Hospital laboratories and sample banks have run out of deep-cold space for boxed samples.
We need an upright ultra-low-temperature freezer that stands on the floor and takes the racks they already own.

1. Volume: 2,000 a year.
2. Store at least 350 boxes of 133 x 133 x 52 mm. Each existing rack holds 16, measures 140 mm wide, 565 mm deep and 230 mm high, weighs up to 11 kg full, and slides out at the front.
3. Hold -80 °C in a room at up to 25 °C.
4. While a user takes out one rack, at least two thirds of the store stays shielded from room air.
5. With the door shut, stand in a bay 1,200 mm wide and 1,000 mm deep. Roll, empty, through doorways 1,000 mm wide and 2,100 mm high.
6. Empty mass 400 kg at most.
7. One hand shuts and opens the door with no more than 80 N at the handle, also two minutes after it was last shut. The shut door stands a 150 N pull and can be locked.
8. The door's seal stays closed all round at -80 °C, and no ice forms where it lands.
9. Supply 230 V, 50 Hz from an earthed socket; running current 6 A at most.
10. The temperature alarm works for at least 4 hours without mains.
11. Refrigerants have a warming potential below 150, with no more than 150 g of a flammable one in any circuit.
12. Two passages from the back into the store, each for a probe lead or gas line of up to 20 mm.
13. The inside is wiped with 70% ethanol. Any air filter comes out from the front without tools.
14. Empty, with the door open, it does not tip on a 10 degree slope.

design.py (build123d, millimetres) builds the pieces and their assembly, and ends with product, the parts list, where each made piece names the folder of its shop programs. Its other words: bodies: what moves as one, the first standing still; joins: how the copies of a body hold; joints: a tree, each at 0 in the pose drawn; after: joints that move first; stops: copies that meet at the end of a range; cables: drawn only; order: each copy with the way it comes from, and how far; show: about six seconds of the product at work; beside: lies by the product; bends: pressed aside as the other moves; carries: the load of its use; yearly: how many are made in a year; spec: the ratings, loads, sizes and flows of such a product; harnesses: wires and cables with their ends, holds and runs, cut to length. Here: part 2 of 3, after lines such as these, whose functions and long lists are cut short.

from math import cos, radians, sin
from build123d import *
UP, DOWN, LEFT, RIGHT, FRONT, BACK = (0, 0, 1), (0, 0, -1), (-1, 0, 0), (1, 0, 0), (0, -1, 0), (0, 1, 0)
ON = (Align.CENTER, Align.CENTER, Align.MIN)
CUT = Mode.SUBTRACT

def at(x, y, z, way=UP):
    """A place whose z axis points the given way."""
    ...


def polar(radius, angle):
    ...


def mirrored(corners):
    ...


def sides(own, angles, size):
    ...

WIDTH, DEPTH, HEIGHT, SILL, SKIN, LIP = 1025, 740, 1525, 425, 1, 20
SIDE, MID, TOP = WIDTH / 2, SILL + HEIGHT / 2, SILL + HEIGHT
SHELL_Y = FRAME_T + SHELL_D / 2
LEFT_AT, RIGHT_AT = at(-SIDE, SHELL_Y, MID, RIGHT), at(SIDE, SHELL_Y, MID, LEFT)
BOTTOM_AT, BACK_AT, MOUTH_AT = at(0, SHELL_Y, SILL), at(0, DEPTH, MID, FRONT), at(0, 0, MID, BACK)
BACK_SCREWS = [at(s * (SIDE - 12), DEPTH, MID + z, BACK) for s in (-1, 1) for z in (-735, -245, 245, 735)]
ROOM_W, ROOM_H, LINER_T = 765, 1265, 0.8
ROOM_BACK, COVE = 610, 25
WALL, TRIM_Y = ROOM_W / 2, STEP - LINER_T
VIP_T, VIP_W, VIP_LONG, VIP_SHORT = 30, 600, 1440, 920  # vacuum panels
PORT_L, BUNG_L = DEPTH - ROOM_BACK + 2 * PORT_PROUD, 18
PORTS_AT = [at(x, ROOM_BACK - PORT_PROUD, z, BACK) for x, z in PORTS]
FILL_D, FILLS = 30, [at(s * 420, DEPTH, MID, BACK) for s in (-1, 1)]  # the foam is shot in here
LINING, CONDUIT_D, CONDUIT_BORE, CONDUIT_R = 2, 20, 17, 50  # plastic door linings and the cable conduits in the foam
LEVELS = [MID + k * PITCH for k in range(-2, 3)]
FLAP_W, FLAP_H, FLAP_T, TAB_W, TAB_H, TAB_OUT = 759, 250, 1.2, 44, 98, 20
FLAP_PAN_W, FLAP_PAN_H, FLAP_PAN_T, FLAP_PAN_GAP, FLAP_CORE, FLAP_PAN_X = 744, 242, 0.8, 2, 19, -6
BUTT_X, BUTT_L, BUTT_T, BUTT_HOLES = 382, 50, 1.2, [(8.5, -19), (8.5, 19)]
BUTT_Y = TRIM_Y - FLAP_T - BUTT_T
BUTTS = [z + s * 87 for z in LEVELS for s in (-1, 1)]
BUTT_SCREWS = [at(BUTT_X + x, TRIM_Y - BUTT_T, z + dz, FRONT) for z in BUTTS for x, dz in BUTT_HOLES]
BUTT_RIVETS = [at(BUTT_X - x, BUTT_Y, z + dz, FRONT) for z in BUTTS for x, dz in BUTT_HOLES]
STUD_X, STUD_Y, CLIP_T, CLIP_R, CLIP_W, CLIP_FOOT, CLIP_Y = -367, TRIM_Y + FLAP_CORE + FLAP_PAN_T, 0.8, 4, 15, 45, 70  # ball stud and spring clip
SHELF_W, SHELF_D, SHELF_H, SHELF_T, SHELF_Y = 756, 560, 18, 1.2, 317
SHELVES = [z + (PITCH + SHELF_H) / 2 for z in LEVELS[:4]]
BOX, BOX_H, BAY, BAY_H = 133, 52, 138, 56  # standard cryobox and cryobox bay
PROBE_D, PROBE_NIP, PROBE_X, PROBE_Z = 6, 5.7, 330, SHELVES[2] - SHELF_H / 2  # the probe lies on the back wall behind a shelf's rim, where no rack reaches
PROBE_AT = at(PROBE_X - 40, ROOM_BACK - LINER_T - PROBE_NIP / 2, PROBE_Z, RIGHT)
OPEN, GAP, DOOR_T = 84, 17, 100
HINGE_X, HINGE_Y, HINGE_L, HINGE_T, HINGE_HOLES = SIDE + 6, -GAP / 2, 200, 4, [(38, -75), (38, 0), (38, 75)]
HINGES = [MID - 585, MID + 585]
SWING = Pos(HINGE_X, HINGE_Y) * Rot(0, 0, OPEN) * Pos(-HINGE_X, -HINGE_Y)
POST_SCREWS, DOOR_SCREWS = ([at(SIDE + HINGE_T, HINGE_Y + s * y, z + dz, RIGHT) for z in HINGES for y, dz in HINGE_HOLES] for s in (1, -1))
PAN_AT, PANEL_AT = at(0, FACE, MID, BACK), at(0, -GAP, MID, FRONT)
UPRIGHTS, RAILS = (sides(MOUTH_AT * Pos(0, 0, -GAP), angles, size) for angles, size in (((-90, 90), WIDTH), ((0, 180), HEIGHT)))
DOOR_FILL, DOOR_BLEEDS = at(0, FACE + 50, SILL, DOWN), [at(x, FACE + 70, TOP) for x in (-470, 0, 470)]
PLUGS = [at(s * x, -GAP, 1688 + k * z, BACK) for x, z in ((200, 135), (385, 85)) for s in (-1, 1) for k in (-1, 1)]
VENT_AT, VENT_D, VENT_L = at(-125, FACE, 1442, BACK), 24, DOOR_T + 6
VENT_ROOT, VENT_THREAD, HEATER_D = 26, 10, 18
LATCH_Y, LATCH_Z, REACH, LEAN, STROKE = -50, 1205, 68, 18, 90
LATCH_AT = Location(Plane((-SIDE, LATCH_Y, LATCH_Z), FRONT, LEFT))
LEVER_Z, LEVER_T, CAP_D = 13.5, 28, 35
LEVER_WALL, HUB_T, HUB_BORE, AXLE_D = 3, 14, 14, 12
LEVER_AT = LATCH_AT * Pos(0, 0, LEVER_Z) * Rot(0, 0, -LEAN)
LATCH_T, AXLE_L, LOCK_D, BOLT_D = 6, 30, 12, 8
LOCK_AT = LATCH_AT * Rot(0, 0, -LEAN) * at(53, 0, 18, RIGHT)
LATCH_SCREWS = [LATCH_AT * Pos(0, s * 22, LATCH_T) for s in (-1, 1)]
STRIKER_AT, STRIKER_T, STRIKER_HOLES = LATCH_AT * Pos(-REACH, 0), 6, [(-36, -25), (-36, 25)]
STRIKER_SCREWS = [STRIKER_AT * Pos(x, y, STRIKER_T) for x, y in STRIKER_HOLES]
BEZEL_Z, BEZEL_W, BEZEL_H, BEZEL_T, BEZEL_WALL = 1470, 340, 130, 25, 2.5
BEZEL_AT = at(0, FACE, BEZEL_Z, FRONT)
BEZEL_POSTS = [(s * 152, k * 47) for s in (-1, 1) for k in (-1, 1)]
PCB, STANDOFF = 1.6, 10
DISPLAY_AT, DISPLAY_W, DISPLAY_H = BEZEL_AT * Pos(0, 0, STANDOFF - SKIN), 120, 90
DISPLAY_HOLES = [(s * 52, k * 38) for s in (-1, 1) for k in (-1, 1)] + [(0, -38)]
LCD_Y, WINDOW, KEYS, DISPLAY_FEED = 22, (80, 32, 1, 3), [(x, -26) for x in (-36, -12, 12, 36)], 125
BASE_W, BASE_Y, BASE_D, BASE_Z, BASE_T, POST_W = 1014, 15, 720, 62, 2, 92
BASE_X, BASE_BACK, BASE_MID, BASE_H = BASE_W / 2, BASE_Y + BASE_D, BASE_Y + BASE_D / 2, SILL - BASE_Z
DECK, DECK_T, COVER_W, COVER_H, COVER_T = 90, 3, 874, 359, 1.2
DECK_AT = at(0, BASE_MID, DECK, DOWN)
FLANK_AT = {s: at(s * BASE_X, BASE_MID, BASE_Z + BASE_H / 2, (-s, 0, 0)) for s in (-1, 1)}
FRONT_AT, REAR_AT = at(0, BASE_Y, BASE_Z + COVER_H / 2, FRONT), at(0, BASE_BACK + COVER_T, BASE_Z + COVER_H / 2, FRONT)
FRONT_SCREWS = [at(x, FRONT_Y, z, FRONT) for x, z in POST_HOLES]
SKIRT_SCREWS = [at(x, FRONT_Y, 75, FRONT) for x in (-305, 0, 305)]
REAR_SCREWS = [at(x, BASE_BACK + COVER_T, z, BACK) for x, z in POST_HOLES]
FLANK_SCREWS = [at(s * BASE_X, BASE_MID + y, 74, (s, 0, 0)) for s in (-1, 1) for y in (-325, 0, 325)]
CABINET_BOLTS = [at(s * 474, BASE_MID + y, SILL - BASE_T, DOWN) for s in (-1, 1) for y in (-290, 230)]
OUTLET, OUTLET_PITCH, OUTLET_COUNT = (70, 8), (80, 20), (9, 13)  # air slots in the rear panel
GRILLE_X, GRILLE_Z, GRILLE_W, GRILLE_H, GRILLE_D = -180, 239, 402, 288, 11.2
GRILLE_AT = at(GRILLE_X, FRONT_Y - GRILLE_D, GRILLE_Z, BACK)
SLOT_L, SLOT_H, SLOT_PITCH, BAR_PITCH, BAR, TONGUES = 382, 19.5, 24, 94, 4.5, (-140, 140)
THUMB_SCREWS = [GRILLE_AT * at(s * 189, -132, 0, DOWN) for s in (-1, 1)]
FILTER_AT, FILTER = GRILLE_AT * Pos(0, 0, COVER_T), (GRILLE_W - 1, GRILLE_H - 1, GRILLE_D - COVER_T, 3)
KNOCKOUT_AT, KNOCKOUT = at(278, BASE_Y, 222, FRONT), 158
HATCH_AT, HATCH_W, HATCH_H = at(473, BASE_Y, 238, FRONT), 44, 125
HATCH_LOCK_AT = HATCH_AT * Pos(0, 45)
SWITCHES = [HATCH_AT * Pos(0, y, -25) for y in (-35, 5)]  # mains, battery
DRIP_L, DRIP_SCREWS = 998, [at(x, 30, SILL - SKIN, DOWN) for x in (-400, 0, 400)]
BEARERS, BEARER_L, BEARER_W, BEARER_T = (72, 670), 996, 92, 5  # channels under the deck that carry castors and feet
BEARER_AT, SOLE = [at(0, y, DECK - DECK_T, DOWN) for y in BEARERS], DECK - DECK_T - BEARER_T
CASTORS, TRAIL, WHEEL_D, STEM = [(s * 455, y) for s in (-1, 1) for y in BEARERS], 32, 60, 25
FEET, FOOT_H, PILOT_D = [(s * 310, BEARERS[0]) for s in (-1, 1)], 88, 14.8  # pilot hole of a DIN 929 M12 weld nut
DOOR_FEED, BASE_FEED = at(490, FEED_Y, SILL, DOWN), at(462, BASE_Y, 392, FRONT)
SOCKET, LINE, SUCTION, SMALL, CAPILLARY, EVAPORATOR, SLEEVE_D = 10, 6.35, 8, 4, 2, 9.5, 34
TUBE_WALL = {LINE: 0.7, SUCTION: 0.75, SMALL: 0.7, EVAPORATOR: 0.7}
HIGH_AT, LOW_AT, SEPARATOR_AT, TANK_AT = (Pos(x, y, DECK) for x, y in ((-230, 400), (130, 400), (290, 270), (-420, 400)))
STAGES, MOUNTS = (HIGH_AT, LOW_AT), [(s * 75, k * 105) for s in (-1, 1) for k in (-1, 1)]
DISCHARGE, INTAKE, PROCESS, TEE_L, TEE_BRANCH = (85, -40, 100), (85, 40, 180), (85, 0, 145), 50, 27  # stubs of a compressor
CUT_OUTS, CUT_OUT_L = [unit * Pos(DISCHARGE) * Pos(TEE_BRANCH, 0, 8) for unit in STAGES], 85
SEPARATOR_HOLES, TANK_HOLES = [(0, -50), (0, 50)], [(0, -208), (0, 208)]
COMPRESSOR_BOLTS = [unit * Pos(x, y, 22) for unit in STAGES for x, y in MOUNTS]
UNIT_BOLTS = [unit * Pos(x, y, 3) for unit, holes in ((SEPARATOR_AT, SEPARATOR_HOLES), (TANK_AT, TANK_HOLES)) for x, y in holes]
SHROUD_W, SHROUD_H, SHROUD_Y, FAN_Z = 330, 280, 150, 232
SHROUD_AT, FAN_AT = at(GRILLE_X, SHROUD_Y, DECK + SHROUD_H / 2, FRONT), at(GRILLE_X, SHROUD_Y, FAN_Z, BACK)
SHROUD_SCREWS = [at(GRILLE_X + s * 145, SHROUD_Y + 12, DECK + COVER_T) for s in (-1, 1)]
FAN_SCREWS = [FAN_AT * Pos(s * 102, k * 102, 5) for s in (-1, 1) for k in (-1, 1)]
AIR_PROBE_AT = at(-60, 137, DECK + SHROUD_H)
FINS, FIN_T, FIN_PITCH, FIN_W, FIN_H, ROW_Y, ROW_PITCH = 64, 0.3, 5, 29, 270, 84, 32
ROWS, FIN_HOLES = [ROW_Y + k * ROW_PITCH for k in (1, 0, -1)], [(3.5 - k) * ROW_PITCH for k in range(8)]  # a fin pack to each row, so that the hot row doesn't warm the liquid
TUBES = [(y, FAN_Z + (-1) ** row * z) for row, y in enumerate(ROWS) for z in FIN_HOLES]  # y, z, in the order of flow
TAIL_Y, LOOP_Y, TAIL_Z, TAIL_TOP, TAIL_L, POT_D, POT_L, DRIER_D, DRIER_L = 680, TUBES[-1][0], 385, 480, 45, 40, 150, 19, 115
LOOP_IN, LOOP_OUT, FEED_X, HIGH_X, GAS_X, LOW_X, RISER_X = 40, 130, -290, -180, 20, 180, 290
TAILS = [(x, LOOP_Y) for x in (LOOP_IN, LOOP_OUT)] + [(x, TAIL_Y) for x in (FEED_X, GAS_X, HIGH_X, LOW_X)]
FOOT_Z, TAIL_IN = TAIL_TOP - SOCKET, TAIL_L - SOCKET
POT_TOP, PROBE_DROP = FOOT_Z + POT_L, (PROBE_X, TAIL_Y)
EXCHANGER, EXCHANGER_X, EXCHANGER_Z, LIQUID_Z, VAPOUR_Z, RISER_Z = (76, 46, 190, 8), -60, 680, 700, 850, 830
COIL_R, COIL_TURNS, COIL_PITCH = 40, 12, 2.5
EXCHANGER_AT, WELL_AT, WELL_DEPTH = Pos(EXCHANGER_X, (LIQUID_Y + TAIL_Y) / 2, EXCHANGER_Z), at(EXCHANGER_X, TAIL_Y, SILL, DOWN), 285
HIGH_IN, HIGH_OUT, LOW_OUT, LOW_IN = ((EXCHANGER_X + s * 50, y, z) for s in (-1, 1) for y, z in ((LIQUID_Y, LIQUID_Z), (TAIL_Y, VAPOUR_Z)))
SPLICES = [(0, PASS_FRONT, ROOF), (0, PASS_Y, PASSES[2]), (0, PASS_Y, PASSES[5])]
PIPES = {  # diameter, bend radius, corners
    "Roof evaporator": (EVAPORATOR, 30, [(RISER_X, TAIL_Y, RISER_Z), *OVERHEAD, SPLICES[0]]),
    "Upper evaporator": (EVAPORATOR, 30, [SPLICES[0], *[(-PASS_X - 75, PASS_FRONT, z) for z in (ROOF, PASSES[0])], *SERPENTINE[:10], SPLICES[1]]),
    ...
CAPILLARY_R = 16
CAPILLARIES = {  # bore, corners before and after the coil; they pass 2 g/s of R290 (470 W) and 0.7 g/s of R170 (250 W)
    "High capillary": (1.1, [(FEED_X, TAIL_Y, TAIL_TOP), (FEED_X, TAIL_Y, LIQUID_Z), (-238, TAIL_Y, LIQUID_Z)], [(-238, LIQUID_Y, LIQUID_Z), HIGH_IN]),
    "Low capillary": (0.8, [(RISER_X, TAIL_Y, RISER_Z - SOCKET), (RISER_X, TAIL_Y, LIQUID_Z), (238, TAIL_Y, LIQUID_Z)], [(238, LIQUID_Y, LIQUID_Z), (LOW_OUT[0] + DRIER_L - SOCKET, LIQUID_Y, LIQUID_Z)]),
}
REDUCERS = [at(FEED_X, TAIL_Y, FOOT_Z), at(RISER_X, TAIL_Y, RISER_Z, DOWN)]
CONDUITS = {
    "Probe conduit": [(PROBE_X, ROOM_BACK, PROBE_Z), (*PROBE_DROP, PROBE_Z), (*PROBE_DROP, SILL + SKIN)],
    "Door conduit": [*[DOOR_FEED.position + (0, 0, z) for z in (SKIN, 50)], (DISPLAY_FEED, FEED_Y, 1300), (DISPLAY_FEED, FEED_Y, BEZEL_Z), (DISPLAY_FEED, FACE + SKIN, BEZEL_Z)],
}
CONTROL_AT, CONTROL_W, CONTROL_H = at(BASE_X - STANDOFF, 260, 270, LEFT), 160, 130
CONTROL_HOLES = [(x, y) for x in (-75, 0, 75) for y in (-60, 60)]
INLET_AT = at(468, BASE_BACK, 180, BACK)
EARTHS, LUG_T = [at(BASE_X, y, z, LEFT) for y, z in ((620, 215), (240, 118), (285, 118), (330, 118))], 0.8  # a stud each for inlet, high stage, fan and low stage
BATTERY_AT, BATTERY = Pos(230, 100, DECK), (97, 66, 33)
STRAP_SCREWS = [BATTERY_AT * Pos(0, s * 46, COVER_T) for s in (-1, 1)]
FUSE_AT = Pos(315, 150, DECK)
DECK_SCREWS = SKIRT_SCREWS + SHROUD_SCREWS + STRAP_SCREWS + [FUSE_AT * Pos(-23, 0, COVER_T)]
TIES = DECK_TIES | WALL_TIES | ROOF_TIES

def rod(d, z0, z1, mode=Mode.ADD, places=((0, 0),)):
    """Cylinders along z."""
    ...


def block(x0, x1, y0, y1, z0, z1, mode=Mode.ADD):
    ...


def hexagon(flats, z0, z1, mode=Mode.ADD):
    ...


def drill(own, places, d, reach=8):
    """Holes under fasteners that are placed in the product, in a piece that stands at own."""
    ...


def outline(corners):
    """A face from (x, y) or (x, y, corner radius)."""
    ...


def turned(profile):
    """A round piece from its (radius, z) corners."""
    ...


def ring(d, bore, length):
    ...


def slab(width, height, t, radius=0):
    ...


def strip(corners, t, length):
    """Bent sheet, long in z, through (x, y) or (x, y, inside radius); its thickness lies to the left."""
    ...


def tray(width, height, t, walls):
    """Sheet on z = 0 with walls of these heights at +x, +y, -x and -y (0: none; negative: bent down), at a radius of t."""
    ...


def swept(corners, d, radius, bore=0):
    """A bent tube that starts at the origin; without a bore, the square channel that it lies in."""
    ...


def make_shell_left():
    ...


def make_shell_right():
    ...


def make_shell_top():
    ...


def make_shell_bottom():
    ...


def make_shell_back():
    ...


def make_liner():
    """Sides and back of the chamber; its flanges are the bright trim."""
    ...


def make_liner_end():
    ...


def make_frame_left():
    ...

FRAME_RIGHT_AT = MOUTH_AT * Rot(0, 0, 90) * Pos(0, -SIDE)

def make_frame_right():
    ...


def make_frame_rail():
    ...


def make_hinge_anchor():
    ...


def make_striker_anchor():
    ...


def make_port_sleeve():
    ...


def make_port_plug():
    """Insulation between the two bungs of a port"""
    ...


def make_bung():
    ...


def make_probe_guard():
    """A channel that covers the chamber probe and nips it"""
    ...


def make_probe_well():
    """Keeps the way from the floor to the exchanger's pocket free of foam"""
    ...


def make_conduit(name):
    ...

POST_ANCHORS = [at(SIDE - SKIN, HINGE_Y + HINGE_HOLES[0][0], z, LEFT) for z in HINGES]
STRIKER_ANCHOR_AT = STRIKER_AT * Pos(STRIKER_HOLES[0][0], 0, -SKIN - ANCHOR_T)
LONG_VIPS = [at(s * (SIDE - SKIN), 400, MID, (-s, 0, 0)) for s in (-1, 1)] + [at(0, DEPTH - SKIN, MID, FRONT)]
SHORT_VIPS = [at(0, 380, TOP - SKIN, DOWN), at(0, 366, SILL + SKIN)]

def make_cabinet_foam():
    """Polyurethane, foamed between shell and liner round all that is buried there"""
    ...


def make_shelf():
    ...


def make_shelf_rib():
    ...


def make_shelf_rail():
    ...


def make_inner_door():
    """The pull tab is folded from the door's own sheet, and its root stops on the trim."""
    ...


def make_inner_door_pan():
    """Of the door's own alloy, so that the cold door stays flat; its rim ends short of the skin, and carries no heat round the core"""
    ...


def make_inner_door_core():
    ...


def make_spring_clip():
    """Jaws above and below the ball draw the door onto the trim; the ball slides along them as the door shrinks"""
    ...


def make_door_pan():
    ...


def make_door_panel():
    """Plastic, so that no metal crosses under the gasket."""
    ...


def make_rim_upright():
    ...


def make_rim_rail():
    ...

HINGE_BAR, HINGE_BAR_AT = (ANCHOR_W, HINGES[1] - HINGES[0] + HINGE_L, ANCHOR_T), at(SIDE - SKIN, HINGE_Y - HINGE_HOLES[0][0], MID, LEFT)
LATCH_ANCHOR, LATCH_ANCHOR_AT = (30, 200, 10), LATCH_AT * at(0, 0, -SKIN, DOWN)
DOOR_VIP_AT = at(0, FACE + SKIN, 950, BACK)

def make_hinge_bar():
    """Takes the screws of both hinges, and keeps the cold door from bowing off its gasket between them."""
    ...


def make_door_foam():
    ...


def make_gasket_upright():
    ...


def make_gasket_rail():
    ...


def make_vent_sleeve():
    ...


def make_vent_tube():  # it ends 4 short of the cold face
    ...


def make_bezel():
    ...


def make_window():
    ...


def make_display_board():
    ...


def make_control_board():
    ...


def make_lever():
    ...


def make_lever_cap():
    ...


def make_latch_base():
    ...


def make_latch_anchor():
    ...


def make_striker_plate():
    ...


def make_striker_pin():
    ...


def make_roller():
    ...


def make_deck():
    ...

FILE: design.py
def make_bearer():
    deep = DECK - DECK_T - BASE_Z
    with BuildPart() as p:
        add(tray(BEARER_L, BEARER_W, BEARER_T, (0, deep, 0, deep)))
        drill(BEARER_AT[0], [at(x, y, SOLE) for x, y in CASTORS], 12.5)
        drill(BEARER_AT[0], [at(x, y, SOLE) for x, y in FEET], PILOT_D)
        drill(BEARER_AT[0], STRAP_SCREWS, 8, 12)
    return p.part


def flank(side):
    """A side of the base; its front and rear flanges are the corner posts."""
    own = FLANK_AT[side]
    with BuildPart() as p:
        add(tray(BASE_D, BASE_H, BASE_T, (POST_W, 48 * (side < 0), POST_W, 48 * (side > 0))))
        with Locations(own.inverse() * Pos(0, BASE_Y, SILL)):
            Box(2 * BASE_W, 64, 2 * (SILL - BASE_Z - COVER_H), mode=CUT)
        drill(own, FRONT_SCREWS + REAR_SCREWS, 4)
        drill(own, FLANK_SCREWS + CABINET_BOLTS, 7)
    return p.part


def make_left_flank():
    return flank(-1)


def make_right_flank():
    own = FLANK_AT[1]
    with BuildPart() as p:
        add(flank(1))
        with Locations(own.inverse() * HATCH_AT):
            Box(HATCH_W - 8, HATCH_H - 12, 10, mode=CUT)
        with Locations(own.inverse() * INLET_AT):
            Box(27.4, 31.4, 10, mode=CUT)  # cut-out of a fused IEC 60320 C14 inlet
        drill(own, [CONTROL_AT * Pos(hole) for hole in CONTROL_HOLES], 4.2, 12)
        drill(own, EARTHS, 4)
        drill(own, [BASE_FEED], 12)
    return p.part


def make_front_panel():
    with BuildPart() as p:
        with BuildSketch():
            Rectangle(COVER_W, COVER_H)
            with Locations((FRONT_AT.inverse() * KNOCKOUT_AT).position):  # knock-out for a chart recorder
                RectangleRounded(KNOCKOUT, KNOCKOUT, 9, mode=CUT)
                RectangleRounded(KNOCKOUT - 2.4, KNOCKOUT - 2.4, 7.8)
                Rectangle(KNOCKOUT + 2, 3)
                Rectangle(3, KNOCKOUT + 2)
            with Locations((GRILLE_X, FAN_Z - FRONT_AT.position.Z)):
                RectangleRounded(SHROUD_W - 4, 250, 5, mode=CUT)
            with Locations([(GRILLE_X + x, GRILLE_Z - GRILLE_H / 2 + COVER_T / 2 - FRONT_AT.position.Z) for x in TONGUES]):
                Rectangle(20.6, 1.8, mode=CUT)
        extrude(amount=COVER_T)
        drill(FRONT_AT, FRONT_SCREWS + SKIRT_SCREWS, 6)
        with Locations([FRONT_AT.inverse() * place for place in THUMB_SCREWS]):
            Box(4.6, 11.8, 40, mode=CUT)
    return p.part


def make_rear_panel():
    with BuildPart() as p:
        with BuildSketch():
            Rectangle(COVER_W, COVER_H)
            with GridLocations(*OUTLET_PITCH, *OUTLET_COUNT):
                SlotOverall(*OUTLET, mode=CUT)
        extrude(amount=COVER_T)
        drill(REAR_AT, REAR_SCREWS, 6)
    return p.part


def make_grille():
    with BuildPart() as p:
        add(tray(GRILLE_W, GRILLE_H, COVER_T, [GRILLE_D] * 4))
        with BuildSketch():
            with Locations((0, 4)), GridLocations(0, SLOT_PITCH, 1, 11):
                SlotOverall(SLOT_L, SLOT_H)
            with GridLocations(BAR_PITCH, 0, 3, 1):
                Rectangle(BAR, GRILLE_H, mode=CUT)
            with Locations([(GRILLE_AT.inverse() * place).position for place in THUMB_SCREWS]):
                Circle(10, mode=CUT)
        extrude(amount=COVER_T, mode=CUT)
        for x in TONGUES:
            block(x - 10, x + 10, GRILLE_H / 2 - COVER_T, GRILLE_H / 2, GRILLE_D, GRILLE_D + 3.5)
        drill(GRILLE_AT, THUMB_SCREWS, 12.2, 3)
    return p.part


def make_filter():
    with BuildPart() as p:
        add(slab(*FILTER))
        drill(FILTER_AT, THUMB_SCREWS, 12, 12)
    return p.part


def make_drip_strip():
    with BuildPart() as p:
        add(strip([(-15, -23), (1, -SKIN), (42, -SKIN)], SKIN, DRIP_L))
        fillet(p.edges().filter_by(lambda e: e.center().X < -15 and e.length < 1.1), 4)
        drill(at(0, 0, SILL, RIGHT), DRIP_SCREWS, 5)
    return p.part


def make_switch_bracket():
    with BuildPart() as p:
        add(Rot(0, 90, 0) * Rot(0, 0, 90) * strip(mirrored([(88, -BASE_T), (70, -BASE_T), (70, -25)]), COVER_T, 40))
        with Locations([HATCH_AT.inverse() * place for place in SWITCHES]):
            Box(19.2, 12.9, 6, mode=CUT)
        drill(HATCH_AT, [HATCH_LOCK_AT], 12, 30)
    return p.part


def double_d(d, flats, z0, z1):
    with BuildPart() as p:
        rod(d, z0, z1)
        block(-flats / 2, flats / 2, -d, d, z0, z1, Mode.INTERSECT)
    return p.part


def make_hatch():
    with BuildPart() as p:
        add(slab(HATCH_W, HATCH_H, COVER_T, 2))
        add(HATCH_AT.inverse() * HATCH_LOCK_AT * double_d(12.3, 10.9, 0, COVER_T), mode=CUT)
    return p.part


def make_hatch_guide():
    return tray(HATCH_W - 8.5, 70, COVER_T, (10, 0, 10, 10))


def make_battery_strap():
    half, high = BATTERY[1] / 2 + 0.1, BATTERY[2]
    with BuildPart() as p:
        add(Rot(0, 90, 0) * Rot(0, 0, 90) * strip(mirrored([(-55, 0), (-half, 0), (-half, high)]), COVER_T, 40))
        add(at(0, 0, high + COVER_T, DOWN) * tray(BATTERY[0] + 2 * COVER_T + 0.2, 20, COVER_T, (12, 0, 12, 0)))
        drill(BATTERY_AT, STRAP_SCREWS, 5.5)
    return p.part


# ---------------------------------------------------------------- cascade
def make_shroud():
    """Tube sheets, air duct and fan plate of the condenser."""
    deep = SHROUD_Y - BASE_Y - 4
    with BuildPart() as p:
        add(tray(SHROUD_W, SHROUD_H, COVER_T, (deep, deep, deep, -22)))
        rod(215, 0, COVER_T, CUT, [(0, FAN_Z - SHROUD_AT.position.Z)])
        drill(SHROUD_AT, FAN_SCREWS, 3.2)
        drill(SHROUD_AT, SHROUD_SCREWS, 5.5)
        drill(SHROUD_AT, [AIR_PROBE_AT], PROBE_D + 0.2)
        drill(SHROUD_AT, [at(GRILLE_X, y, z, RIGHT) for y, z in TUBES], SUCTION + 0.1, SHROUD_W)
    return p.part


def make_fin_pack():
    with BuildPart() as p:
        Box(FIN_W, FIN_H, (FINS - 1) * FIN_PITCH + FIN_T, align=ON)
        with Locations([(0, 0, FIN_T + k * FIN_PITCH) for k in range(FINS - 1)]):
            Box(FIN_W, FIN_H - 2 * FIN_T, FIN_PITCH - FIN_T, align=ON, mode=CUT)
        rod(SUCTION, 0, SHROUD_W, CUT, [(0, z) for z in FIN_HOLES])
    return p.part


def make_pipe(name):
    d, radius, corners = PIPES[name]
    return swept(corners, d, radius, d - 2 * TUBE_WALL[d])


def make_nipple():
    """Joins two lengths of evaporator from inside, so that both lie on the liner."""
    return ring(SUCTION, SUCTION - 2 * TUBE_WALL[SUCTION], 2 * SOCKET)


def coil(before, after):
    across = (Vector(after[0]) - Vector(before[-1])).normalized()
    return Plane(Vector(before[-1]) - (0, 0, COIL_R) - across * 1.1, z_dir=across) * ring(2 * COIL_R + 2.2, 2 * COIL_R - 2.2, COIL_TURNS * COIL_PITCH + 2.2)


def make_capillary(name):
    bore, before, after = CAPILLARIES[name]
    with BuildPart() as p, Locations(-Vector(before[0])):
        add([Pos(corners[0]) * swept(corners, CAPILLARY, CAPILLARY_R, bore) for corners in (before, after)])
        add(coil(before, after))
    return p.part


# ---------------------------------------------------------------- bought parts
def screw(d, length, head, high, kind="pan"):
    with BuildPart() as p:
        if kind == "hex":
            hexagon(head, 0, high)
        elif kind == "sunk":
            add(turned([(0, 0), (head / 2, 0), (d / 2, -high), (0, -high)]))
        else:
            rod(head, 0, high)
            chamfer(p.edges().sort_by(Axis.Z)[-1], 0.5 if kind == "cap" else 0.55 * high)
            hexagon(0.4 * head, 0.4 * high, high, CUT)
        rod(d, -length, 0)
    return p.part


def shoulder_screw(shoulder, length, d, thread, head, high):
    with BuildPart() as p:
        add(Pos(0, 0, length) * screw(d, length + thread, head, high, "cap"))
        rod(shoulder, 0, length)
    return p.part


def nut(d, flats, high):
    with BuildPart() as p:
        hexagon(flats, 0, high)
        rod(d, 0, high, CUT)
    return p.part


def weld_nut():
    with BuildPart() as p:
        add([nut(12, 19, 10), stepped(12, -1.8, (PILOT_D - 0.1, 0))])
    return p.part


def stepped(bore, start, *steps):
    """A round part from (diameter, end) steps along z."""
    with BuildPart() as p:
        for d, end in steps:
            rod(d, start, end)
            start = end
        if bore:
            rod(bore, -200, 200, CUT)
    return p.part


def rivet(grip):
    return turned([(0, 1.8), (1.6, 1.3), (2.6, 0), (1.5, 0), (1.5, -grip), (2.6, -grip), (1.6, -grip - 1.3), (0, -grip - 1.8)])


def grommet(bore, sheet):
    return stepped(bore, -sheet - 2, (13.2, -sheet), (12, 0), (16, 2))


def hinge_leaf(length, knuckles, d, leaf, holes, hole, fixed):
    """Half of a butt hinge about z: leaf is its (x0, x1, y0, y1), holes are places; the fixed half has the pin."""
    step = length / knuckles
    with BuildPart() as p:
        block(*leaf, -length / 2, length / 2)
        rod(d, -length / 2, length / 2)
        for k in range(fixed, knuckles, 2):
            rod(d + 1.2, k * step - length / 2 - 0.1, (k + 1) * step - length / 2 + 0.1, CUT)
        rod(d / 2 + 0.1 * (not fixed), -length / 2, length / 2, Mode.ADD if fixed else CUT)
        add([place * hole for place in holes], mode=CUT)
    return p.part


def door_hinge(side):
    holes = [at(SIDE + HINGE_T - HINGE_X, side * y, z, RIGHT) for y, z in HINGE_HOLES]
    return hinge_leaf(HINGE_L, 8, 12, (-6, HINGE_T - 6, *sorted((side, side * 52))), holes, screw(6.6, 6, 13.4, 3.4, "sunk"), side > 0)


def butt_hinge(side):
    face = TRIM_Y - BUTT_T - BUTT_Y if side > 0 else 0
    holes = [at(side * x, face, z, BACK) for x, z in BUTT_HOLES]
    return hinge_leaf(BUTT_L, 3, 4.6, (*sorted((side, side * 14)), face, face + BUTT_T), holes, stepped(0, 0, (3.2, 2)), side > 0)


def ball_stud():
    with BuildPart() as p:
        add(stepped(0, -8, (4, 14)))
        hexagon(7, 0, 3)
        with Locations((0, 0, 17)):
            Sphere(4)
    return p.part


def sockets(ends):
    """Copper stubs of a unit, along x out to the pipe ends given as (diameter, place)."""
    for d, (x, y, z) in ends:
        with Locations(at(0, y, z, RIGHT if x > 0 else LEFT)):
            rod(d + 2, 0, abs(x) + SOCKET)
            rod(d + 0.1, abs(x), abs(x) + SOCKET, CUT)


def pipe_end(own, name, k):
    return PIPES[name][0], Vector(PIPES[name][2][k]) - own.position


def compressor(*more):
    with BuildPart() as p:
        add(Pos(0, 0, 10) * slab(150, 220, 215, 70))
        fillet(p.edges().group_by(Axis.Z)[0] + p.edges().group_by(Axis.Z)[-1], 35)
        add(Pos(0, 0, 14) * slab(180, 240, 3, 15))
        rod(24, 0, 22, places=MOUNTS)
        rod(6.6, 0, 22, CUT, MOUNTS)
        block(-35, 35, -140, -90, 70, 140)
        sockets([(LINE, DISCHARGE), (SUCTION, INTAKE), (LINE, PROCESS), *more])
    return p.part


def vessel(own, body, holes, ends):
    with BuildPart() as p:
        add(body)
        Box(2 * holes[1][0] + 24, 2 * holes[1][1] + 24, 3, align=ON)
        rod(6.6, 0, 3, CUT, holes)
        sockets([pipe_end(own, *end) for end in ends])
    return p.part


def exchanger():
    with BuildPart() as p:
        add(slab(*EXCHANGER))
        sockets([(d, Vector(end) - EXCHANGER_AT.position) for d, end in ((CAPILLARY, HIGH_IN), (SUCTION, HIGH_OUT), (LINE, LOW_IN), (LINE, LOW_OUT))])
        drill(EXCHANGER_AT, [WELL_AT], 4.7, WELL_DEPTH + 2)
    return p.part


def tee():
    with BuildPart() as p:
        add(stepped(0, 0, (LINE, 15), (LINE + 2, TEE_L)))
        with Locations(at(0, 0, TEE_BRANCH, BACK)):
            rod(LINE + 1.6, 0, 8 + SOCKET)
            add(stepped(0, 0, (4, 8), (LINE + 0.1, 8 + SOCKET)), mode=CUT)
        add(stepped(0, 0, (5, TEE_L - SOCKET), (LINE + 0.1, TEE_L)), mode=CUT)
    return p.part


def access_valve():
    with BuildPart() as p:
        add(stepped(0, 0, (LINE, 70), (11, 84), (13, 96)))
        hexagon(12, 70, 77)
        rod(5, 0, 70, CUT)
    return p.part


def suction_sleeve():
    """From the compressor's shell to the cabinet's floor."""
    d, radius, corners = PIPES["Suction line"]
    return Pos(-SOCKET, 0) * swept([Vector(corners[0]) - (SOCKET, 0), *corners[1:-1], (LOW_X, TAIL_Y, TAIL_Z), (LOW_X, TAIL_Y, SILL - 2)], SLEEVE_D, radius, d)


def hatch_lock():
    with BuildPart() as p:
        add(double_d(12, 10.6, -8, COVER_T))
        rod(16, COVER_T, 4)
        rod(8.1, -8, 4, CUT)
    return p.part


def fuse_holder():
    with BuildPart() as p:
        add(boxes((-15, 15, -7, 7, 0, 22), (-30, -15, -7, 7, 0, COVER_T)))
        drill(FUSE_AT, DECK_SCREWS[-1:], 5.5)
    return p.part


def can(d, length):
    with BuildPart() as p:
        rod(d, 0, length)
        fillet(p.edges().filter_by(GeomType.CIRCLE), d / 5)
    return p.part


def inline(d, length, spigot, outlet, inlet=0):
    """A drier or accumulator: a spigot or socket at its inlet, a socket at its outlet."""
    with BuildPart() as p:
        add(turned([(0, 0), (spigot / 2, 0), (spigot / 2, 22), (d / 2, 32), (d / 2, length - 25), (outlet / 2 + 1, length - 15), (outlet / 2 + 1, length), (0, length)]))
        rod(outlet + 0.1, length - SOCKET, length, CUT)
        rod(0.8 * outlet, 0, length, CUT)
        if inlet:
            rod(inlet + 0.1, 0, SOCKET, CUT)
    return p.part


def fan_frame():
    with BuildPart() as p:
        add(slab(225, 225, 5, 8))
        rod(222, 0, 80)
        rod(215, 0, 78, CUT)
        with BuildSketch(Plane.XY.offset(78)):
            Circle(107.5)
            with GridLocations(10, 0, 21, 1):
                Rectangle(2, 222, mode=CUT)
        extrude(amount=2, mode=CUT)
        rod(90, 74, 80)
        rod(12, 12, 74)
        drill(FAN_AT, FAN_SCREWS, 4.6)
    return p.part


def fan_rotor():
    with BuildPart() as p:
        rod(90, 10, 73.8)
        with Locations((0, 0, 40)), PolarLocations(68, 5):
            Box(66, 66, 2, rotation=(40, 0, 0))
        rod(12.1, 11.8, 74, CUT)
    return p.part


def castor_fork():
    with BuildPart() as p:
        extrude(Plane.XZ * outline([(-TRAIL - 9, 26), (-TRAIL + 7, 22), (20, SOLE - 20), (20, SOLE - 10), (-26, SOLE - 10)]), 19, both=True)
        block(-60, 60, -15.5, 15.5, 0, SOLE - 14, CUT)
        rod(12.1, 0, SOLE, CUT)
        with Locations(at(-TRAIL, 0, WHEEL_D / 2, BACK)):
            rod(8, -23, 23)
    return p.part


def castor_wheel():
    with BuildPart() as p:
        rod(WHEEL_D, -15, 15)
        chamfer(p.edges().filter_by(GeomType.CIRCLE), 3)
        rod(8.1, -15, 15, CUT)
    return p.part


def foot():
    with BuildPart() as p:
        add(turned([(0, 0), (30, 0), (30, 7), (14, 17), (6, 17), (6, FOOT_H), (0, FOOT_H)]))
        hexagon(17, 17, 27)
    return p.part


def thumb_screw():
    """A quarter turn sets its T-head across the slot in the front panel."""
    reach = GRILLE_D + COVER_T
    with BuildPart() as p:
        add(stepped(0, -reach, (4, 1.05), (20, 10)))
        rod(3, 1, 10, CUT, [polar(10.8, 45 * k) for k in range(8)])
        block(-5.5, 5.5, -2, 2, -reach - 2.5, -reach)
    return p.part


def battery():
    with BuildPart() as p:
        Box(*BATTERY, align=ON)
        chamfer(p.edges(), 1)
    return p.part


def rocker_switch():
    with BuildPart() as p:
        add(boxes((-10.5, 10.5, -7.5, 7.5, 0, 2), (-9.5, 9.5, -6.35, 6.35, -11, 0), (-3.9, -3.1, -2.4, 2.4, -17.1, -11), (3.1, 3.9, -2.4, 2.4, -17.1, -11)))
        extrude(Plane.XZ * outline([(-8.3, 2), (8.3, 2), (8.3, 5.1), (-8.3, 3.1)]), 5, both=True)
    return p.part


def lock_barrel():
    with BuildPart() as p:
        rod(8, -8.1, 8)
        block(-2.5, 2.5, -2.5, 2.5, -10, -8)
        rod(3, -10, -2, CUT)
        block(-0.6, 0.6, -3, 3, 4, 8, CUT)
    return p.part


def boxes(*sizes, hollow=None):
    with BuildPart() as p:
        for size in sizes:
            block(*size)
        if hollow:
            block(*hollow, CUT)
    return p.part


def rack():
    with BuildPart() as p:
        Box(BAY + 1, 4 * (BAY + 1) + 1, 4 * (BAY_H + 1) + 1, align=ON)
        with Locations([(-1, (j - 1.5) * (BAY + 1), 1 + k * (BAY_H + 1)) for j in range(4) for k in range(4)]):
            Box(BAY + 1, BAY, BAY_H, align=ON, mode=CUT)
        with Locations((0, -2 * (BAY + 1), 110)):
            block(-35, 35, -8, 0, 0, 2)
    return p.part


def each(piece, places, frame=Pos()):
    return [frame * place * piece for place in places]


def links(x, tubes):
    """Places of the U-bends that join the condenser's tubes in pairs."""
    return [at(x, *a, (0, b[0] - a[0], b[1] - a[1])) for a, b in zip(tubes[::2], tubes[1::2])]


def pipe(name):
    return Pos(PIPES[name][2][0]) * make_pipe(name)


def capillary(name):
    return Pos(CAPILLARIES[name][1][0]) * make_capillary(name)


def conduit(name):
    return Pos(CONDUITS[name][0]) * make_conduit(name)


RACK_AT, PLUG_AT = Pos(0, SHELF_Y + 6, SHELVES[1]), at(-720, 900, 18.5, LEFT)

if __name__ == "__main__":
    long_vip, short_vip, anchor, cable_grommet = slab(VIP_W, VIP_LONG, VIP_T), slab(VIP_SHORT, VIP_W, VIP_T), make_hinge_anchor(), grommet(4.4, SKIN)
    tapping, board_screw = screw(4.2, 13, 8, 3.4), screw(3, 6, 5.6, 2.4)
    hinge_screw, standoff = screw(6, 16, 13.4, 3.7, "sunk"), ring(4.2, 3, STANDOFF)
    lever_at, display_at, vent_at = SWING * LEVER_AT, SWING * DISPLAY_AT, SWING * VENT_AT
    assembly = Compound(children=[
        DECK_AT * make_deck(),  # Deck
        *each(make_bearer(), BEARER_AT),  # Bearer
        FLANK_AT[-1] * make_left_flank(),  # Left flank
        FLANK_AT[1] * make_right_flank(),  # Right flank
        *each(screw(6, 12, 10.5, 3.3), FLANK_SCREWS),  # Flank screw
        *each(stepped(0, SOLE - 17, (20, SOLE - 14.1), (12, SOLE - 10), (58, SOLE), (12, SOLE + STEM)), map(Pos, CASTORS)),  # Castor
        *each(castor_fork(), map(Pos, CASTORS)),  # Castor fork
        *each(castor_wheel(), [at(x - TRAIL, y, WHEEL_D / 2, BACK) for x, y in CASTORS]),  # Castor wheel
        *each(nut(12, 18, 10.8), [at(x, y, DECK) for x, y in CASTORS]),  # Castor nut
        *each(weld_nut(), [at(x, y, SOLE, DOWN) for x, y in FEET]),  # Weld nut
        *each(foot(), map(Pos, FEET)),  # Foot
        *each(nut(12, 18, 10.8), [at(x, y, SOLE - 10, DOWN) for x, y in FEET]),  # Foot nut
        FRONT_AT * make_front_panel(),  # Front panel
        REAR_AT * make_rear_panel(),  # Rear panel
        *each(screw(4.8, 13, 9.1, 4), FRONT_SCREWS + REAR_SCREWS),  # Panel screw
        *each(screw(5, 10, 9.5, 2.75), DECK_SCREWS),  # Deck screw
        GRILLE_AT * make_grille(),  # Grille
        FILTER_AT * make_filter(),  # Filter
        *each(turned([(2.05, 1), (8, 1), (8, 0), (6, 0), (6, -COVER_T), (6.5, -COVER_T), (5.8, -6), (2.05, -6)]), THUMB_SCREWS),  # Thumb screw bush
        *each(thumb_screw(), THUMB_SCREWS),  # Thumb screw
        HATCH_AT * make_switch_bracket(),  # Switch bracket
        *each(rocker_switch(), SWITCHES),  # Rocker switch
        HATCH_AT * make_hatch(),  # Hatch
        HATCH_AT * Pos(0, -21) * Rot(0, 180, 0) * make_hatch_guide(),  # Hatch guide
        HATCH_LOCK_AT * hatch_lock(),  # Hatch lock
        HATCH_LOCK_AT * lock_barrel(),  # Hatch barrel
        HATCH_LOCK_AT * Pos(0, 0, -3) * nut(12, 14, 3),  # Hatch nut
        HATCH_LOCK_AT * boxes((-5, 5, -5, 10.5, -10.1, -8.1), (-5, 5, 8.5, 10.5, -10, -BASE_T - 0.4), (-5, 5, 8.5, 16.5, -4.4, -BASE_T - 0.4), hollow=(-2.55, 2.55, -2.55, 2.55, -11, 0)),  # Hatch cam
        CONTROL_AT * make_control_board(),  # Control board
        *each(standoff, [Pos(x, y, -STANDOFF) for x, y in CONTROL_HOLES], CONTROL_AT),  # Standoff
        *each(board_screw, [Pos(x, y, PCB) for x, y in CONTROL_HOLES], CONTROL_AT),  # Board screw
        INLET_AT * boxes((-15.3, 15.3, -17.3, 17.3, 0, 3), (-13.6, 13.6, -15.6, 15.6, -24, 0), (-14.2, 14.2, -4, 4, -4, -BASE_T)),  # Mains inlet
        PLUG_AT * stepped(0, 0, (14, 22), (37, 58)),  # Mains plug
        *each(stepped(0, 0, (4, 12)), EARTHS),  # Earth stud
        *each(nut(4, 7, 4), [stud * Pos(0, 0, BASE_T + LUG_T) for stud in EARTHS]),  # Earth nut
        BATTERY_AT * battery(),  # Battery
        BATTERY_AT * make_battery_strap(),  # Battery strap
        FUSE_AT * fuse_holder(),  # Battery fuse
        *each(boxes((-10, 10, -10, 10, 0, 1.5), (-5, 5, -4, 4, 1.5, 5), hollow=(-3, 3, -4, 4, 1.5, 3.5)), TIES.values()),  # Tie mount
        SHROUD_AT * make_shroud(),  # Shroud
        *each(make_fin_pack(), [at(GRILLE_X - (FINS - 1) * FIN_PITCH / 2, y, FAN_Z, RIGHT) for y in ROWS]),  # Fin pack
        *each(make_pipe("Hairpin"), links(0, TUBES)),  # Hairpin
        *each(make_pipe("Return bend"), links(-SOCKET, TUBES[1:])),  # Return bend
        FAN_AT * fan_frame(),  # Fan
        FAN_AT * fan_rotor(),  # Fan rotor
        *each(tapping, FAN_SCREWS + BACK_SCREWS + DRIP_SCREWS),  # Tapping screw
        HIGH_AT * compressor(),  # High compressor
        LOW_AT * compressor(pipe_end(LOW_AT, "Oil return", 0), pipe_end(LOW_AT, "Tank line", 0)),  # Low compressor
        *each(screw(6, 30, 10, 4, "hex"), COMPRESSOR_BOLTS),  # Compressor bolt
        *each(access_valve(), [unit * at(*PROCESS, RIGHT) for unit in STAGES]),  # Access valve
        *each(tee(), [unit * at(*DISCHARGE, RIGHT) for unit in STAGES]),  # Tee
        *each(stepped(0, 0, (LINE, CUT_OUT_L - 25), (22, CUT_OUT_L)), CUT_OUTS),  # Pressure switch
        EXCHANGER_AT * exchanger(),  # Exchanger
        SEPARATOR_AT * vessel(SEPARATOR_AT, can(70, 190), SEPARATOR_HOLES, [("Low discharge", -1), ("Interstage line", 0), ("Oil return", -1)]),  # Oil separator
        TANK_AT * vessel(TANK_AT, at(0, -190, 66, BACK) * can(130, 380), TANK_HOLES, [("Tank line", -1)]),  # Expansion tank
        *each(screw(6, 12, 10, 4, "hex"), UNIT_BOLTS + CABINET_BOLTS),  # Bolt

        at(LOOP_OUT + TAIL_IN, LOOP_Y, TAIL_Z, RIGHT) * inline(DRIER_D, DRIER_L, LINE, LINE),  # High drier
        at(*LOW_OUT, RIGHT) * inline(DRIER_D, DRIER_L, LINE, CAPILLARY),  # Low drier
        at(HIGH_X, TAIL_Y, POT_TOP, DOWN) * inline(POT_D, POT_L, SUCTION + 2, SUCTION, SUCTION),  # High accumulator
        at(LOW_X, TAIL_Y, POT_TOP, DOWN) * inline(POT_D, POT_L, EVAPORATOR + 2, SUCTION, EVAPORATOR),  # Low accumulator
        *each(turned([(4.05, 0), (5, 0), (5, 11), (2, 20), (1.05, 20), (1.05, SOCKET), (4.05, SOCKET)]), REDUCERS),  # Reducer
        pipe("High discharge"),  # High discharge
        pipe("Liquid line"),  # Liquid line
        pipe("Frame loop"),  # Frame loop
        pipe("Feed line"),  # Feed line
        capillary("High capillary"),  # High capillary
        pipe("Vapour line"),  # Vapour line
        pipe("Low discharge"),  # Low discharge
        pipe("Interstage line"),  # Interstage line
        pipe("Gas riser"),  # Gas riser
        capillary("Low capillary"),  # Low capillary
        pipe("Roof evaporator"),  # Roof evaporator
        pipe("Upper evaporator"),  # Upper evaporator
        pipe("Middle evaporator"),  # Middle evaporator
        pipe("Lower evaporator"),  # Lower evaporator
        *each(make_nipple(), [at(RISER_X, TAIL_Y, RISER_Z - SOCKET)] + [at(-SOCKET, y, z, RIGHT) for _, y, z in SPLICES]),  # Nipple
        *each(pipe("Tail"), map(Pos, TAILS)),  # Tail
        *each(ring(SUCTION + 1.5, SUCTION + 0.1, 2 * SOCKET), [at(x + TAIL_IN, y, TAIL_Z, RIGHT) for x, y in TAILS[-2:]]),  # Coupling
        *each(make_pipe("Suction line"), [unit * Pos(INTAKE) for unit in STAGES]),  # Suction line
        *each(suction_sleeve(), [unit * Pos(INTAKE) for unit in STAGES]),  # Suction sleeve
        pipe("Oil return"),  # Oil return
        pipe("Tank line"),  # Tank line
        LEFT_AT * make_shell_left(),  # Shell left
        RIGHT_AT * make_shell_right(),  # Shell right
        at(0, SHELL_Y, TOP, DOWN) * make_shell_top(),  # Shell top
        BOTTOM_AT * make_shell_bottom(),  # Shell bottom
        BACK_AT * make_shell_back(),  # Shell back
        *each(stepped(6, -0.9, (8.7, 0), (11, 4)), [bolt * at(0, 0, -BASE_T - SKIN, DOWN) for bolt in CABINET_BOLTS] + [WELL_AT * at(0, 0, -SKIN, DOWN)]),  # Cabinet nut
        at(0, 0, SILL, RIGHT) * make_drip_strip(),  # Drip strip
        *each(anchor, POST_ANCHORS),  # Hinge anchor
        SWING * HINGE_BAR_AT * make_hinge_bar(),  # Hinge bar
        STRIKER_ANCHOR_AT * make_striker_anchor(),  # Striker anchor
        *each(long_vip, LONG_VIPS),  # Long vacuum panel
        *each(short_vip, SHORT_VIPS + [SWING * DOOR_VIP_AT]),  # Short vacuum panel
        Location() * make_cabinet_foam(),  # Cabinet foam
        Pos(0, 0, MID) * make_liner(),  # Liner
        *each(make_liner_end(), [Rot(0, a, 0) * Pos(0, (TRIM_Y + ROOM_BACK) / 2, ROOM_H / 2) for a in (0, 180)], Pos(0, 0, MID)),  # Liner end
        MOUTH_AT * Rot(0, 0, -90) * Pos(0, -SIDE) * make_frame_left(),  # Frame left
        FRAME_RIGHT_AT * make_frame_right(),  # Frame right
        *each(make_frame_rail(), sides(MOUTH_AT, (0, 180), HEIGHT)),  # Frame rail
        *each(make_port_sleeve(), PORTS_AT),  # Port sleeve
        *each(make_port_plug(), [port * Pos(0, 0, BUNG_L) for port in PORTS_AT]),  # Port plug
        *each(make_bung(), [port * mouth for mouth in (at(0, 0, PORT_L), at(0, 0, 0, DOWN)) for port in PORTS_AT]),  # Bung
        *each(turned([(0, 1.5), (16, 1.5), (17, 0), (FILL_D / 2, 0), (FILL_D / 2, -SKIN), (15.4, -1.2), (14.6, -5), (13.5, -5), (13.5, 0), (0, 0)]), FILLS + [SWING * DOOR_FILL]),  # Fill cap
        conduit("Probe conduit"),  # Probe conduit
        PROBE_AT * stepped(0, -60, (PROBE_D, 0)),  # Chamber probe
        PROBE_AT * Pos(0, 0, -35) * make_probe_guard(),  # Probe guard
        at(EXCHANGER_X, TAIL_Y, EXCHANGER_Z, DOWN) * make_probe_well(),  # Probe well
        WELL_AT * stepped(0, -WELL_DEPTH, (4.5, -10), (PROBE_D, 0), (14, 3), (8, 12)),  # Stage probe
        AIR_PROBE_AT * stepped(0, -50, (PROBE_D, 0), (14, 3), (8, 12)),  # Air probe
        AIR_PROBE_AT * at(0, 0, -COVER_T, DOWN) * nut(6, 10, 5.2),  # Probe nut
        *each(grommet(SUCTION, SKIN), [at(x, y, SILL, DOWN) for x, y in TAILS]),  # Pipe grommet
        *each(cable_grommet, [at(*PROBE_DROP, SILL, DOWN), SWING * DOOR_FEED, SWING * BEZEL_AT * Pos(DISPLAY_FEED, 0)]),  # Cable grommet
        BASE_FEED * grommet(4.4, BASE_T),  # Base grommet
        *each(make_shelf_rail(), [Pos(-s * WALL, SHELF_Y, z - SHELF_H) * Rot(0, 0, 90 - 90 * s) * Rot(90, 0, 0) for s in (1, -1) for z in SHELVES]),  # Shelf rail
        *each(make_shelf(), [at(0, SHELF_Y, z, DOWN) for z in SHELVES]),  # Shelf
        *each(make_shelf_rib(), [at(0, SHELF_Y, z - SHELF_T, DOWN) for z in SHELVES]),  # Shelf rib
        RACK_AT * rack(),  # Rack
        RACK_AT * Pos(0, -1.5 * (BAY + 1), BAY_H + 2) * slab(BOX, BOX, BOX_H, 2),  # Cryobox
        *each(make_inner_door(), [Pos(0, TRIM_Y, z) for z in LEVELS]),  # Inner door
        *each(make_inner_door_pan(), [at(FLAP_PAN_X, STUD_Y, z, FRONT) for z in LEVELS]),  # Inner door pan
        *each(make_inner_door_core(), [at(FLAP_PAN_X + 7, TRIM_Y, z, BACK) for z in LEVELS]),  # Inner door core
        *each(ball_stud(), [at(STUD_X, STUD_Y, z, BACK) for z in LEVELS]),  # Ball stud
        *each(nut(4, 7, 4), [at(STUD_X, STUD_Y - FLAP_PAN_T, z, FRONT) for z in LEVELS]),  # Stud nut
        *each(make_spring_clip(), [Pos(-WALL, CLIP_Y, z) for z in LEVELS]),  # Spring clip
        *each(butt_hinge(1), [Pos(BUTT_X, BUTT_Y, z) for z in BUTTS]),  # Butt hinge
        *each(butt_hinge(-1), [Pos(BUTT_X, BUTT_Y, z) for z in BUTTS]),  # Butt flap
        *each(screw(2.9, 9.5, 5.5, 2.4), BUTT_SCREWS),  # Butt screw
        *each(rivet(BUTT_T + FLAP_T), BUTT_RIVETS),  # Butt rivet
        STRIKER_AT * make_striker_plate(),  # Striker plate
        STRIKER_AT * make_striker_pin(),  # Striker pin
        STRIKER_AT * Pos(0, 0, STRIKER_T + 0.15) * make_roller(),  # Roller
        *each(screw(6, 16, 10.5, 3.3), STRIKER_SCREWS),  # Striker screw
        *each(screw(6, 16, 10, 6, "cap"), LATCH_SCREWS, SWING),  # Cap screw
        *each(door_hinge(1), [Pos(HINGE_X, HINGE_Y, z) for z in HINGES]),  # Door hinge
        *each(door_hinge(-1), [Pos(HINGE_X, HINGE_Y, z) for z in HINGES], SWING),  # Door hinge flap
        *each(hinge_screw, POST_SCREWS + [SWING * s for s in DOOR_SCREWS]),  # Hinge screw
        SWING * PAN_AT * make_door_pan(),  # Door pan
        SWING * PANEL_AT * make_door_panel(),  # Door panel
        *each(make_rim_upright(), UPRIGHTS, SWING),  # Rim upright
        *each(make_rim_rail(), RAILS, SWING),  # Rim rail
        SWING * make_door_foam(),  # Door foam
        SWING * conduit("Door conduit"),  # Door conduit
        *each(make_gasket_upright(), UPRIGHTS, SWING),  # Gasket upright
        *each(make_gasket_rail(), RAILS, SWING),  # Gasket rail
        *each(turned([(0, 2), (3, 1.5), (4.5, 0), (2.5, 0), (2.5, -LINING), (2.9, -LINING - 0.2), (2, -7), (0, -7)]), PLUGS, SWING),  # Panel plug
        vent_at * make_vent_sleeve(),  # Vent sleeve
        vent_at * Pos(0, 0, DOOR_T) * nut(VENT_D, 30, 6),  # Vent nut
        vent_at * Pos(0, 0, -8) * make_vent_tube(),  # Vent tube
        vent_at * Pos(0, 0, -8) * ring(HEATER_D, 16.1, 100),  # Vent heater
        vent_at * stepped(0, 50, (14.04, 100)),  # Vent wool
        SWING * BEZEL_AT * make_bezel(),  # Bezel
        SWING * BEZEL_AT * at(0, LCD_Y, BEZEL_T - BEZEL_WALL, DOWN) * make_window(),  # Window
        *each(tapping, [Pos(x, y, BEZEL_WALL) for x, y in BEZEL_POSTS], SWING * BEZEL_AT),  # Tapping screw
        display_at * make_display_board(),  # Display board
        *each(standoff, [Pos(x, y, -STANDOFF) for x, y in DISPLAY_HOLES], display_at),  # Standoff
        *each(board_screw, [Pos(x, y, PCB) for x, y in DISPLAY_HOLES], display_at),  # Board screw
        HATCH_LOCK_AT * at(0, 0, -10.1, DOWN) * board_screw,  # Cam screw
        display_at * Pos(0, LCD_Y, PCB) * slab(80, 36, 10),  # LCD
        *each(slab(12, 12, 4), [Pos(x, y, PCB) for x, y in KEYS], display_at),  # Key switch
        *each(stepped(0, 4, (4, 7), (10.2, 16.5)), [Pos(x, y, PCB) for x, y in KEYS], display_at),  # Key
        SWING * LATCH_ANCHOR_AT * make_latch_anchor(),  # Latch anchor
        SWING * LATCH_AT * make_latch_base(),  # Latch base
        SWING * LATCH_AT * Pos(0, 0, -SKIN) * shoulder_screw(AXLE_D - 0.04, AXLE_L, 10, 16, 18, 8),  # Axle
        lever_at * Pos(0, 0, -2.5) * ring(24, 13, 2.5),  # Friction washer
        lever_at * Pos(0, 0, HUB_T) * ring(18, 12.3, AXLE_L - SKIN - LEVER_Z - HUB_T),  # Wave washer
        lever_at * make_lever(),  # Lever
        lever_at * Pos(0, 0, 1) * ring(HUB_BORE + 0.04, AXLE_D + 0.03, 12),  # Bush
        lever_at * Pos(0, 0, LEVER_T - 2) * make_lever_cap(),  # Lever cap
        SWING * LOCK_AT * stepped(BOLT_D + 0.1, -13, (LOCK_D, 0.2), (15, 3)),  # Lock
        SWING * LOCK_AT * stepped(0, -18, (BOLT_D, -14.5), (BOLT_D + 0.8, -13), (BOLT_D, 10), (11, 15)),  # Lock bolt
    ])


# ---------------------------------------------------------------- product
def n(name, last=1, first=1):
    return [f"{name}-{k}" for k in range(first, last + 1)]


def made(material, finish, *names, **more):
    return {name: {"folder": name.lower().replace(" ", "_"), "material": material, "finish": finish, **more} for name in names}


def bought(what, material, finish, grams, *names, **more):
    return {name: {"bought": what, "material": material, "finish": finish, "grams": grams, **more} for name in names}


def thread(male, d, pitch, z0, z1, place=(0, 0)):
    return [{"male": male, "d": d, "pitch": pitch, "from": [*place, z0], "to": [*place, z1]}]


def join(how, some, others):
    return [[a, b, how] for a in some for b in others]


def pair(how, some, others):
    return [[a, b, how] for a, b in zip(some, others)]


def put(copies, way=None, travel=40, **more):
    return {"put": [copies] if isinstance(copies, str) else copies, **({"from": way, "travel": travel} if way else {}), **more}


def group(name, *steps):
    return {"group": name, "steps": list(steps)}


def point(place, *local):
    return list((place * Pos(*local)).position)


def way(place, local=UP):
    return list(Vector(point(place, *local)) - place.position)


def joint(name, kind, on, place, axis, span=None, **more):
    return {"name": name, "type": kind, "on": on, "moves": name, "at": place, "axis": axis, **({"range": span} if span else {}), **more}


def mounts(names):
    return [f"Tie mount-{list(TIES).index(name) + 1}" for name in names]


def ties(d, *names):
    """Cable ties round a bundle that is d across."""
    return {name: {"tie": mount, "at": point(TIES[name], 0, 0, 5.1 + d / 2), "along": way(TIES[name], RIGHT)} for name, mount in zip(names, mounts(names))}


def grip(copy, place):
    return {"by": copy, "at": point(place), "along": way(place)}


def header(ref, board="Control board-1", **more):
    return {"board": board, "ref": ref, **more}


def end(copy, by, place, **more):
    return {"on": copy, "by": by, "at": point(place), "out": way(place), "row": way(place, RIGHT), **more}


def cable(kind, d, start, finish, *cores):
    return {"kind": kind, "d": d, "from": start, "to": finish, "cores": [[net, str(k), str(k), colour, amps] for k, (net, colour, amps) in enumerate(cores, 1)]}


def motor_wires(motor, ref, amps, *live):
    """live: (net, from, to); the earth wire goes straight to the motor's own stud."""
    return [*([*wire, "0.75 mm2 brown 600 V", amps] for wire in live), ["N", f"{ref}.2", f"{motor}.2", "0.75 mm2 blue 600 V", amps],
            ["PE", f"{motor} earth.1", f"{motor}.3", "0.75 mm2 green-yellow 600 V"]]


def earth(k, out):
    return end(f"Earth stud-{k}", "ring M4", EARTHS[k - 1] * at(0, 0, BASE_T, out), row=LEFT)


def sleeved(*runs):
    return [{"via": run, "cover": "sleeve"} for run in runs]


def probe_cable(k):
    return cable("2x0.25 screened PTFE cable", 4.2, f"J{4 + k}", f"probe {k}", (f"T{k}", "red", 0.001), ("GND", "white", 0.001))


def act(name, moved, copy, place, by, *curve):
    return {"act": name, "joint": moved, "from": curve[0][0], "to": curve[-1][0], "grip": copy, "at": point(place), "hold": "Deck-1", "by": by, "curve": curve, "source": "worked"}


WHITE, GREY, DOOR_WHITE, LEVER_GREY, BRIGHT = "#e6e4dc paint", "#74797b paint", "#e4e8ef paint", "#7d8487 paint", "stainless steel"
STEEL, STAINLESS, ALUMINIUM = "steel DC01", "stainless steel 304", "aluminium 5052-H32"
OUT, IN, EDGE, HEEL = (way(SWING, w) for w in (FRONT, BACK, LEFT, RIGHT))
SHUT, FREE, FLAP_OPEN = -OPEN - 0.03, STROKE - LEAN, 93
FIVE, FOUR, INTO_SOCKET = range(1, 6), range(1, 5), [(15, 0, 0), (0, 0, 300)]
HANDLE, TABS = SWING * LEVER_AT * Pos(13, 220, LEVER_T), [Pos(-WALL + 20, TRIM_Y - TAB_OUT, z) for z in LEVELS]
LATCH_DRAG = ["gasket squeeze on the cam", ["Friction washer-1", "Lever-1"]]
